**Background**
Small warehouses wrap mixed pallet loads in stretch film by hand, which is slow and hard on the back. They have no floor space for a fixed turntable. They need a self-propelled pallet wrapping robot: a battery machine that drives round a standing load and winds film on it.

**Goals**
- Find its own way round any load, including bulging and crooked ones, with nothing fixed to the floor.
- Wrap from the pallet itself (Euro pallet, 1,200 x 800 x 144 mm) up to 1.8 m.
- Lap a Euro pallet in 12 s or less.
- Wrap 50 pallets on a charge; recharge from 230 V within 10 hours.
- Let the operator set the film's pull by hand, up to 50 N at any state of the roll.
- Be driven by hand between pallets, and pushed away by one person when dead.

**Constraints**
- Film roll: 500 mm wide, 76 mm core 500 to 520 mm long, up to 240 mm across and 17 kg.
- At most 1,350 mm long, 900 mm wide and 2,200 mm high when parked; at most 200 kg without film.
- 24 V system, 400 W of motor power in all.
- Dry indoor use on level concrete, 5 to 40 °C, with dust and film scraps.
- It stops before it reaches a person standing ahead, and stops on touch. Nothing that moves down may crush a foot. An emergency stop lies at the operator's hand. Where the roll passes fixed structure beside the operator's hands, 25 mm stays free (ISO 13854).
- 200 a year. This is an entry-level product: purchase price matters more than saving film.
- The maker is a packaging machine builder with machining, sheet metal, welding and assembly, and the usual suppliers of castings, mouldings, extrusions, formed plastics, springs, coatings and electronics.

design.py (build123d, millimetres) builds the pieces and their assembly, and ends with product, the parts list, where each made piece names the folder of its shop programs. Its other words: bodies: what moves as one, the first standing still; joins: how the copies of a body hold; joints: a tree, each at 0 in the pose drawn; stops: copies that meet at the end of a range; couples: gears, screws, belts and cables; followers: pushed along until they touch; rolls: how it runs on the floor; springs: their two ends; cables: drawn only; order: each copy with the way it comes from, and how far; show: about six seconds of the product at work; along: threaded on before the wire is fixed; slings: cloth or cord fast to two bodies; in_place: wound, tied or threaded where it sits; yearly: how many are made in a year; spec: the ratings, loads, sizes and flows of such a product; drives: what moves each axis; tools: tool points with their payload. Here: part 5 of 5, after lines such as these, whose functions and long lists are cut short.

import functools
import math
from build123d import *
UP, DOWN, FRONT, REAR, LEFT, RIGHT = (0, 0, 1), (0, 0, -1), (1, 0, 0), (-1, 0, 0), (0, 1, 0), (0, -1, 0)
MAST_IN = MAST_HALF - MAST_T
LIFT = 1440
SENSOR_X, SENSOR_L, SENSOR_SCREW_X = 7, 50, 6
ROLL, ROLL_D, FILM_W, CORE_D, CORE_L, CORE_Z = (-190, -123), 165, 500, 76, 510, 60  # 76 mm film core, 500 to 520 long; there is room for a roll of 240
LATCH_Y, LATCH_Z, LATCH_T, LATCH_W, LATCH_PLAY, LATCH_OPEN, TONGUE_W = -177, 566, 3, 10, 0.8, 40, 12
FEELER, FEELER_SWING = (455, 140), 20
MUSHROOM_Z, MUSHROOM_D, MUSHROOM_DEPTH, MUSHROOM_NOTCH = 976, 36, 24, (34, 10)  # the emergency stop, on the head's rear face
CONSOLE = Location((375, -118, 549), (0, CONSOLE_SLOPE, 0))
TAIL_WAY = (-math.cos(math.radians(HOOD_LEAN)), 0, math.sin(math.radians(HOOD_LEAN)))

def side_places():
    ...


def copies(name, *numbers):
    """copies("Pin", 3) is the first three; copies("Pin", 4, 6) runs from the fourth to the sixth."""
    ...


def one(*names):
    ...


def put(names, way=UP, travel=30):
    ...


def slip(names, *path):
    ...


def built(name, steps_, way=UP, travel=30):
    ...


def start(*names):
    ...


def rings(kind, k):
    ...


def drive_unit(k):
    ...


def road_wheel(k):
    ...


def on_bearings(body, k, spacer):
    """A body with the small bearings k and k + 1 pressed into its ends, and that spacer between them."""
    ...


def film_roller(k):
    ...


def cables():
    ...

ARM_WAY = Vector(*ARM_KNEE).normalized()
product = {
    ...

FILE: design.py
    "drives": [
        *[{"joint": f"{side} wheel", "by": [f"Traction motor-{k}", f"Traction motor shaft-{k}"], "rated": 9, "peak": 20, "speed": 750, "brake": True} for k, side in ((1, "right"), (2, "left"))],
        {"joint": "lift", "by": ["Lift motor-1", "Lift motor shaft-1"], "rated": 600, "peak": 1000, "speed": 60, "brake": True}],
    "tools": [{"on": "Cone-1", "at": [*ROLL, CORE_Z + CORE_L / 2], "payload_kg": 17}],  # a full machine roll, 235 across
    # Rails. Battery: two 12 V 45 Ah blocks in series, 24 V, behind the 40 A main fuse. The fuse block hangs on that: 3 A for the control rail, 10 A for the
    #   charger (230 V from the inlet, 6 A). The inlet sits in the welded chassis, and its earth goes to a screw of its own on a bare spot under the deck.
    # Power: 24 V, 40 A, through the contactor and 6 mm2 leads to "supply". It feeds three full bridges of four MOSFETs each (35 A), which drive
    #   "right motor" and "left motor" (8 A, 17 A peak) and "lift motor" (5 A, 9 A peak) through 2 x 2.5 mm2; an amplifier on each, wired to its shunts' own pads, holds its limit.
    # Plugs: the JST sockets differ in series or pin count wherever their pin-outs differ, so no lead fits where it would do harm.
    # Control: 24 V, 2.2 A, from the fuse block to "feed", through the key switch ("key"). It feeds the 5 V converter, both relays, the radar,
    #   "beacon" (0.13 A) and the sensors "low limit", "high limit" and "photocell", each on a low-side output or a divider.
    #   A fused diode on the board returns to it what running motors give back when the contactor opens.
    # Stop loop: two pulsed channels from the safety relay ("safety") and back to it, each through a contact of the emergency stop ("tiller"), of the edge
    #   relay ("bumper"), of the radar ("radar") and of each trip switch ("photocell"). An open contact, a broken core, or a short to 24 V or to the other
    #   channel drops the relay. It closes again only through the contactor's mirror contact. The edge relay opens when the bands touch or their end resistor is lost.
    # Safe: 24 V, 1.3 A, from the control rail through the interlocks of charger ("charger") and freewheel knob ("freewheel") and the safety relay's contacts.
    #   It feeds the three brakes (0.33 A each) and the contactor's coil ("coil", 0.3 A), each with a low-side output and a clamp across the coil. When it drops,
    #   all three brakes fall in, the contactor opens, and the microcontroller blocks the bridges until "reset" is pressed.
    # Backing off: while it is held, "reset" bridges the guards in both channels, but not the emergency stop. The robot then only reverses at 0.1 m/s, or raises
    #   the carriage if the trip plate stopped it. Without power, the freewheel knob lifts both wheel brakes, and the robot is pushed by its tiller.
    # Logic: 5 V, 1 A: microcontroller, "keypad" with display, the feeler's potentiometer ("feeler"), "reset", stick and paddles ("tiller"), and the three
    #   encoders, which share "right brake", "left brake" and "lift brake" with the brakes.
    # Stopping: held to 0.6 m/s, the robot runs 90 before the brakes bite and 64 on them, or 86 if the tyres slide. The radar's field reaches 350 ahead of the bumper,
    #   from y = -370 to 340, so it stands before the bumper touches; the bumper's 180 are for what comes in from the side. A push of 150 N from ahead turns
    #   the feeler 1.3 degrees into its outer stop's sleeve; the potentiometer reads that, and if it lasts 0.1 s the microcontroller drops brakes and contactor.
    # Driving: the feeler steers along a face; when it loses the load, the encoders count the axle past the corner and through the turn. The peak torque is for
    #   sills, with the carriage down; with it raised the wheels are held to their rated current and start at 0.6 m/s2, or about 0.5 at the tightest brake. Downward the lift is held to 1 A,
    #   stops when its encoder lags, and runs the last 100 at 20 mm/s.
    "cables": cables(),
    "order": [
        start("Deck-1"), put("Skirt-1", DOWN, 20), put("Deck grommet-1"), put("Skirt grommet-1", RIGHT, 10), put("Mains gland-1"), put(copies("Deck dowel", 4)),
        put("Mains inlet-1", LEFT, 45), put(copies("Inlet screw", 2), LEFT, 35), slip(copies("Inlet nut", 2), (0, -25, 0), (0, 0, -90)), put("Freewheel knob-1", LEFT, 55), slip("Lock ring-5", (0, -30, 0), (0, 0, -60)),
        *[put(part, DOWN, 120) for part in ("Earth washer-1", "Earth terminal-1", "Earth washer-2", "Earth screw-1")],
        *drive_unit(3), *drive_unit(1), *drive_unit(2), put(copies("Block screw", 12)), *road_wheel(1), *road_wheel(2),
        put(one("Castor plate", "Castor fork", "Castor wheel"), DOWN, 130), put(copies("Castor screw", 4), DOWN, 130),
        *built("feeler hub", [start("Feeler hub-1"), put(rings("Feeler", 1), DOWN, 15), put("Hub spacer-1", UP, 35), put(rings("Feeler", 2), UP, 15)]), put(copies("Feeler hub screw", 3)),
        *built("potentiometer", [start("Potentiometer bracket-1"), put(one("Potentiometer", "Potentiometer shaft"), DOWN, 30), put("Potentiometer nut-1"), put("Potentiometer pinion-1"), put("Potentiometer set screw-1", REAR, 8)], UP, 50),
        put(copies("Bracket screw", 2)),
        put("Feeler shaft-1", DOWN, 170), put("Feeler spacer-1", UP, 15), *built("sector", [start("Sector-1"), put("Spring post-2", DOWN, 10), put("Spring post screw-2", DOWN, 40)], UP, 60), put("Feeler washer-2"), put("Feeler screw-2"),
        put("Spring post-1"), put("Spring post screw-1", UP, 40), put("Feeler spring-1", UP, 5),
        {"group": "feeler arm", "steps": [start("Feeler arm-1"), put(copies("Feeler axle", 2)), put(copies("Axle washer", 2), DOWN), put(copies("Axle nut", 2), DOWN)]},
        slip("@feeler arm", (0, 0, -9), ARM_WAY * 160), put("Feeler washer-1", DOWN), put("Feeler screw-1", DOWN), put(copies("Stop post", 2), DOWN), put("Stop sleeve-1", DOWN), put(copies("Stop post screw", 2), DOWN, 40),
        *on_bearings("Feeler wheel-1", 7, 2), *on_bearings("Feeler pulley-1", 9, 3), slip(copies("Bearing clip", 6, 7), (-14, 0, 0), (0, 0, 15)), {"put": ["Feeler belt-1"], "in_place": "wound"},
        *built("bumper", [start("Inner band-1"), put(copies("Bumper foam", 2) + one("Contact strip"), FRONT, 250), put("Outer band-1", FRONT, 250)], FRONT, 400),
        put(copies("Bumper spacer", 2), REAR, 40), put(copies("Bumper pad", 2), REAR, 40), put(copies("Bumper screw", 2), RIGHT, 40), put(copies("Bumper screw", 3, 4), LEFT, 40),
        slip(copies("Bumper nut", 2), (0, 15, 0), (0, 0, -90)), slip(copies("Bumper nut", 3, 4), (0, -15, 0), (0, 0, -90)), put(copies("Band terminal", 4), REAR, 12), put("End resistor-1", LEFT),
        *built("mast", [
            start("Mast-1"), *[slip(copies("Panel nut", k, k + 1), (-8, 0, 0), (0, y, 0), (-130, 0, 0)) for k, y in ((1, 30), (3, -30))], slip("Fixed end nut-1", (0, 50, 0), (-60, 0, 0)),
            put("Mast side-1", LEFT, 40),
            put("Mast foot-1", DOWN, 15), slip("Backing plate-1", (0, MAST_IN - 3, 0), (-140, 0, 0)), put(copies("Mast grommet", 2), FRONT, 10),
            slip("Tiller bush-1", (0, 50, 0), (-140, 0, 0)), slip("Mast bush-1", (0, 50, 0), (-60, 0, 0)),
            slip(copies("Cable holder", 3), (0, 50, 0), (-120, 0, 0)), put(copies("Holder screw", 3), RIGHT, 12),
            *built("mast cover", [start("Mast cover-1"), put(copies("Cover nut", 4), REAR, 5)], UP, 1700), put(copies("Cover screw", 4), FRONT, 10),
            slip(copies("Limit switch", 2), (0, SENSOR_L / 2 - MAST_IN, 0), (-60, 0, 0)), put(copies("Limit switch screw", 4), LEFT, 12)], UP, 20),
        put(copies("Foot washer", 4)), put(copies("Foot screw", 4)),
        *built("trolley", [start("Trolley-1"), put(copies("Slider", 4), FRONT, 10), put("Chain anchor-1", FRONT, 10), put(copies("Trolley washer", 10), FRONT, 15), put(copies("Trolley screw", 10), FRONT, 40),
                           put(copies("Buffer", 2), DOWN, 10), put(copies("Buffer", 3, 4), UP, 10)], UP, 1800),
        *built("mast head", [start("Mast cap-1"), put("Plate bush-1", DOWN, 75), put(copies("Tension screw", 2), UP, 65),
                             *built("idler", [start("Idler axle-1"), *[put(part, LEFT, 70) for part in ("Idler guard-1", "Idler shim-1", one("Idler", "Idler inner ring"), "Idler shim-2", "Idler guard-2")],
                                              put("Idler clip-1", FRONT, 20)], DOWN, 60)], UP, 120),
        put(copies("Cap screw", 3), RIGHT, 10), put(copies("Cap screw", 4, 6), LEFT, 10), {"put": ["Chain-1"], "in_place": "threaded"}, put("Chain comb-1", REAR, 45), put(copies("Comb screw", 2), REAR, 20),
        put("Beacon-1"), put(copies("Beacon screw", 2)), put("Gear pan-1", REAR, 130), put(copies("Pan screw", 12), REAR, 15), put(copies("Pan floor screw", 6), DOWN, 15), put(copies("Grease nipple", 3), REAR, 10),
        put("Ballast-1"), put(copies("Ballast screw", 2), UP, 75), put("Charger-1"), put(copies("Charger screw", 4), UP, 60), put("Radar-1"), put(copies("Radar screw", 2), UP, 75),
        put(copies("Tray pillar", 4)), put("Battery tray-1"), put(copies("Tray screw", 2), UP, 85), put(copies("Tray pad", 4)), put("Battery-1"), put("Battery-2"),
        *built("strap", [start("Battery strap-1"), put(copies("Strap pad", 4), DOWN, 180)], UP, 180), put(copies("Strap screw", 2), UP, 85),
        *built("electrics", [start("Electrics panel-1"), put(copies("Board pillar", 6), FRONT, 10), put("Heat bar-1", FRONT, 10), put(copies("Heat bar screw", 2), REAR, 15), put("Gap pad-1", FRONT, 10),
                             put("Control board-1", FRONT, 10), put(copies("Board screw", 6), FRONT, 10), put(one("Contactor", "Main fuse", "Fuse block", "Edge relay", "Safety relay"), FRONT, 10), put(copies("Switchgear screw", 10), FRONT, 50)], FRONT, 30),
        put(copies("Panel screw", 4), FRONT, 80),
        put(one("Right back panel", "Left back panel"), REAR, 40), put(copies("Back panel screw", 4), UP, 460),
        {"group": "hood", "steps": [
            start("Hood-1"), put(copies("Hood nut", 4), TAIL_WAY, 15), put(one("Keypad", "Display"), Plane(CONSOLE).z_dir, 20),
            *[step for k, name, place in zip((2, 3), one("Key switch", "Reset button"), side_places()) for way in [Plane(place).z_dir] for step in (put(name, way, 45), put(f"Lock ring-{k}", -way, 40))]]},
        slip("@hood", (5, 0, 90), (800, 0, 0)), put(copies("Hood screw", 4), TAIL_WAY, 15),
        *built("carriage", [
            start("Carriage wall-1"), put("Carriage base-1", DOWN, 10), put("Carriage shelf-1", UP, 10), put("Carrier lug-1", FRONT, 10), put("Wall bush-1", REAR, 35), slip("Plate bush-2", (0, 0, -10), (-130, 0, 0)),
            put("Carrier moving end-1", LEFT, 10), put("Moving end screw-1", LEFT, 15), put("Photocell-1"), put(copies("Photocell screw", 2)),
            *[slip([f"Trip switch-{k}", f"Trip plunger-{k}"], (0, 0, 35), (-190, 0, 0)) for k in (1, 2, 3)], slip(copies("Trip pin", 3), (0, 0, 30), (-190, 0, 0)), put("Brake disc-1"), put(copies("Disc screw", 3)),
            *built("lower cone", [start("Cone spindle-1"), *on_bearings("Cone-1", 1, 1), put("Brake lining-1", DOWN, 10), slip("Bearing clip-1", (-14, 0, 0), (0, 0, 45))]), *film_roller(1), *film_roller(2),
            put(copies("Base screw", 3), DOWN, 20), put("Trip plate-1", DOWN, 10), put(copies("Trip screw", 3), DOWN, 10), put(copies("Shelf screw", 2)), put("Film roll-1", UP, 560),
            *built("lid", [
                start("Lid-1"), put("Brake housing-1"), put(copies("Housing screw", 3), DOWN, 20),
                *built("brake screw", [start("Brake screw-1"), put("Brake clip-2", REAR, 15), *[put(part, DOWN, 100) for part in one("Thrust bearing", "Brake spring", "Upper cone")], put("Brake clip-1", REAR, 15)], DOWN, 110),
                put("Wing nut-1", UP, 70), put("Star knob-1", UP, 25)], UP, 90),
            put(one("Hinge fixed leaf", "Hinge moving leaf")), put(copies("Hinge screw", 4)),
            put("Latch hook-1", FRONT, 15), put("Latch wave washer-1", FRONT, 5), put("Latch screw-1", FRONT, 20), slip("Latch nut-1", (-11, 0, 0), (0, 0, -60), (0, -LATCH_Y, 0), (-200, 0, 0)), put("Latch stop-1", FRONT, 10)], REAR, 60),
        put(copies("Carriage screw", 4), REAR, 20),
        put("Carrier plate-1", RIGHT, 10), put("Carrier plate screw-1", RIGHT, 15), put("Carrier fixed end-1", RIGHT, 10), put("Fixed end screw-1", RIGHT, 15), put("Cable carrier-1", DOWN, 15),
        *built("tiller", [
            start("Tiller tube-1"), put("Tiller plate-1", LEFT, 10), put("Head bracket-1", UP, 10), put("Handlebar-1", RIGHT, 70), put("Handlebar-2", LEFT, 70), put("Grip-1", RIGHT, 120), put("Grip-2", LEFT, 120),
            *built("tiller head", [start("Head cover-1"), put("Emergency stop-1", REAR, 35), slip("Lock ring-4", (MUSHROOM_DEPTH, 0, 0), (0, 0, -45)),
                                   put("Drive stick-1", UP, 35), put("Lock ring-1", DOWN, 50), put(copies("Paddle switch", 2), UP, 20), put(copies("Paddle nut", 2), DOWN, 50)], UP, 55),
            put(copies("Head screw", 2), REAR, 10), put(copies("Head screw", 3, 4), FRONT, 10)], RIGHT, 20),
        put(copies("Tiller screw", 4), RIGHT, 20)],
    "show": [
        {"move": {"roll": 200, "feeler": -FEELER_SWING / 2, "feeler wheel": -120, "film roll": 140, "upper cone.turn": 140, "rubber roller": -460, "guide roller": 720}, "seconds": 1},
        {"move": {"roll": 800, "lift": LIFT, "feeler": -FEELER_SWING, "feeler wheel": -480, "film roll": 560, "upper cone.turn": 560, "rubber roller": -1840, "guide roller": 2880}, "seconds": 3, "steady": True},
        {"move": {"roll": 1200, "lift": 0, "feeler": 0, "feeler wheel": -720, "film roll": 840, "upper cone.turn": 840, "rubber roller": -2760, "guide roller": 4320}, "seconds": 2, "steady": True}],
    "spec": {"size": [1309, 780, 1950], "grams": 160000, "volts": 24, "watts": 400}}
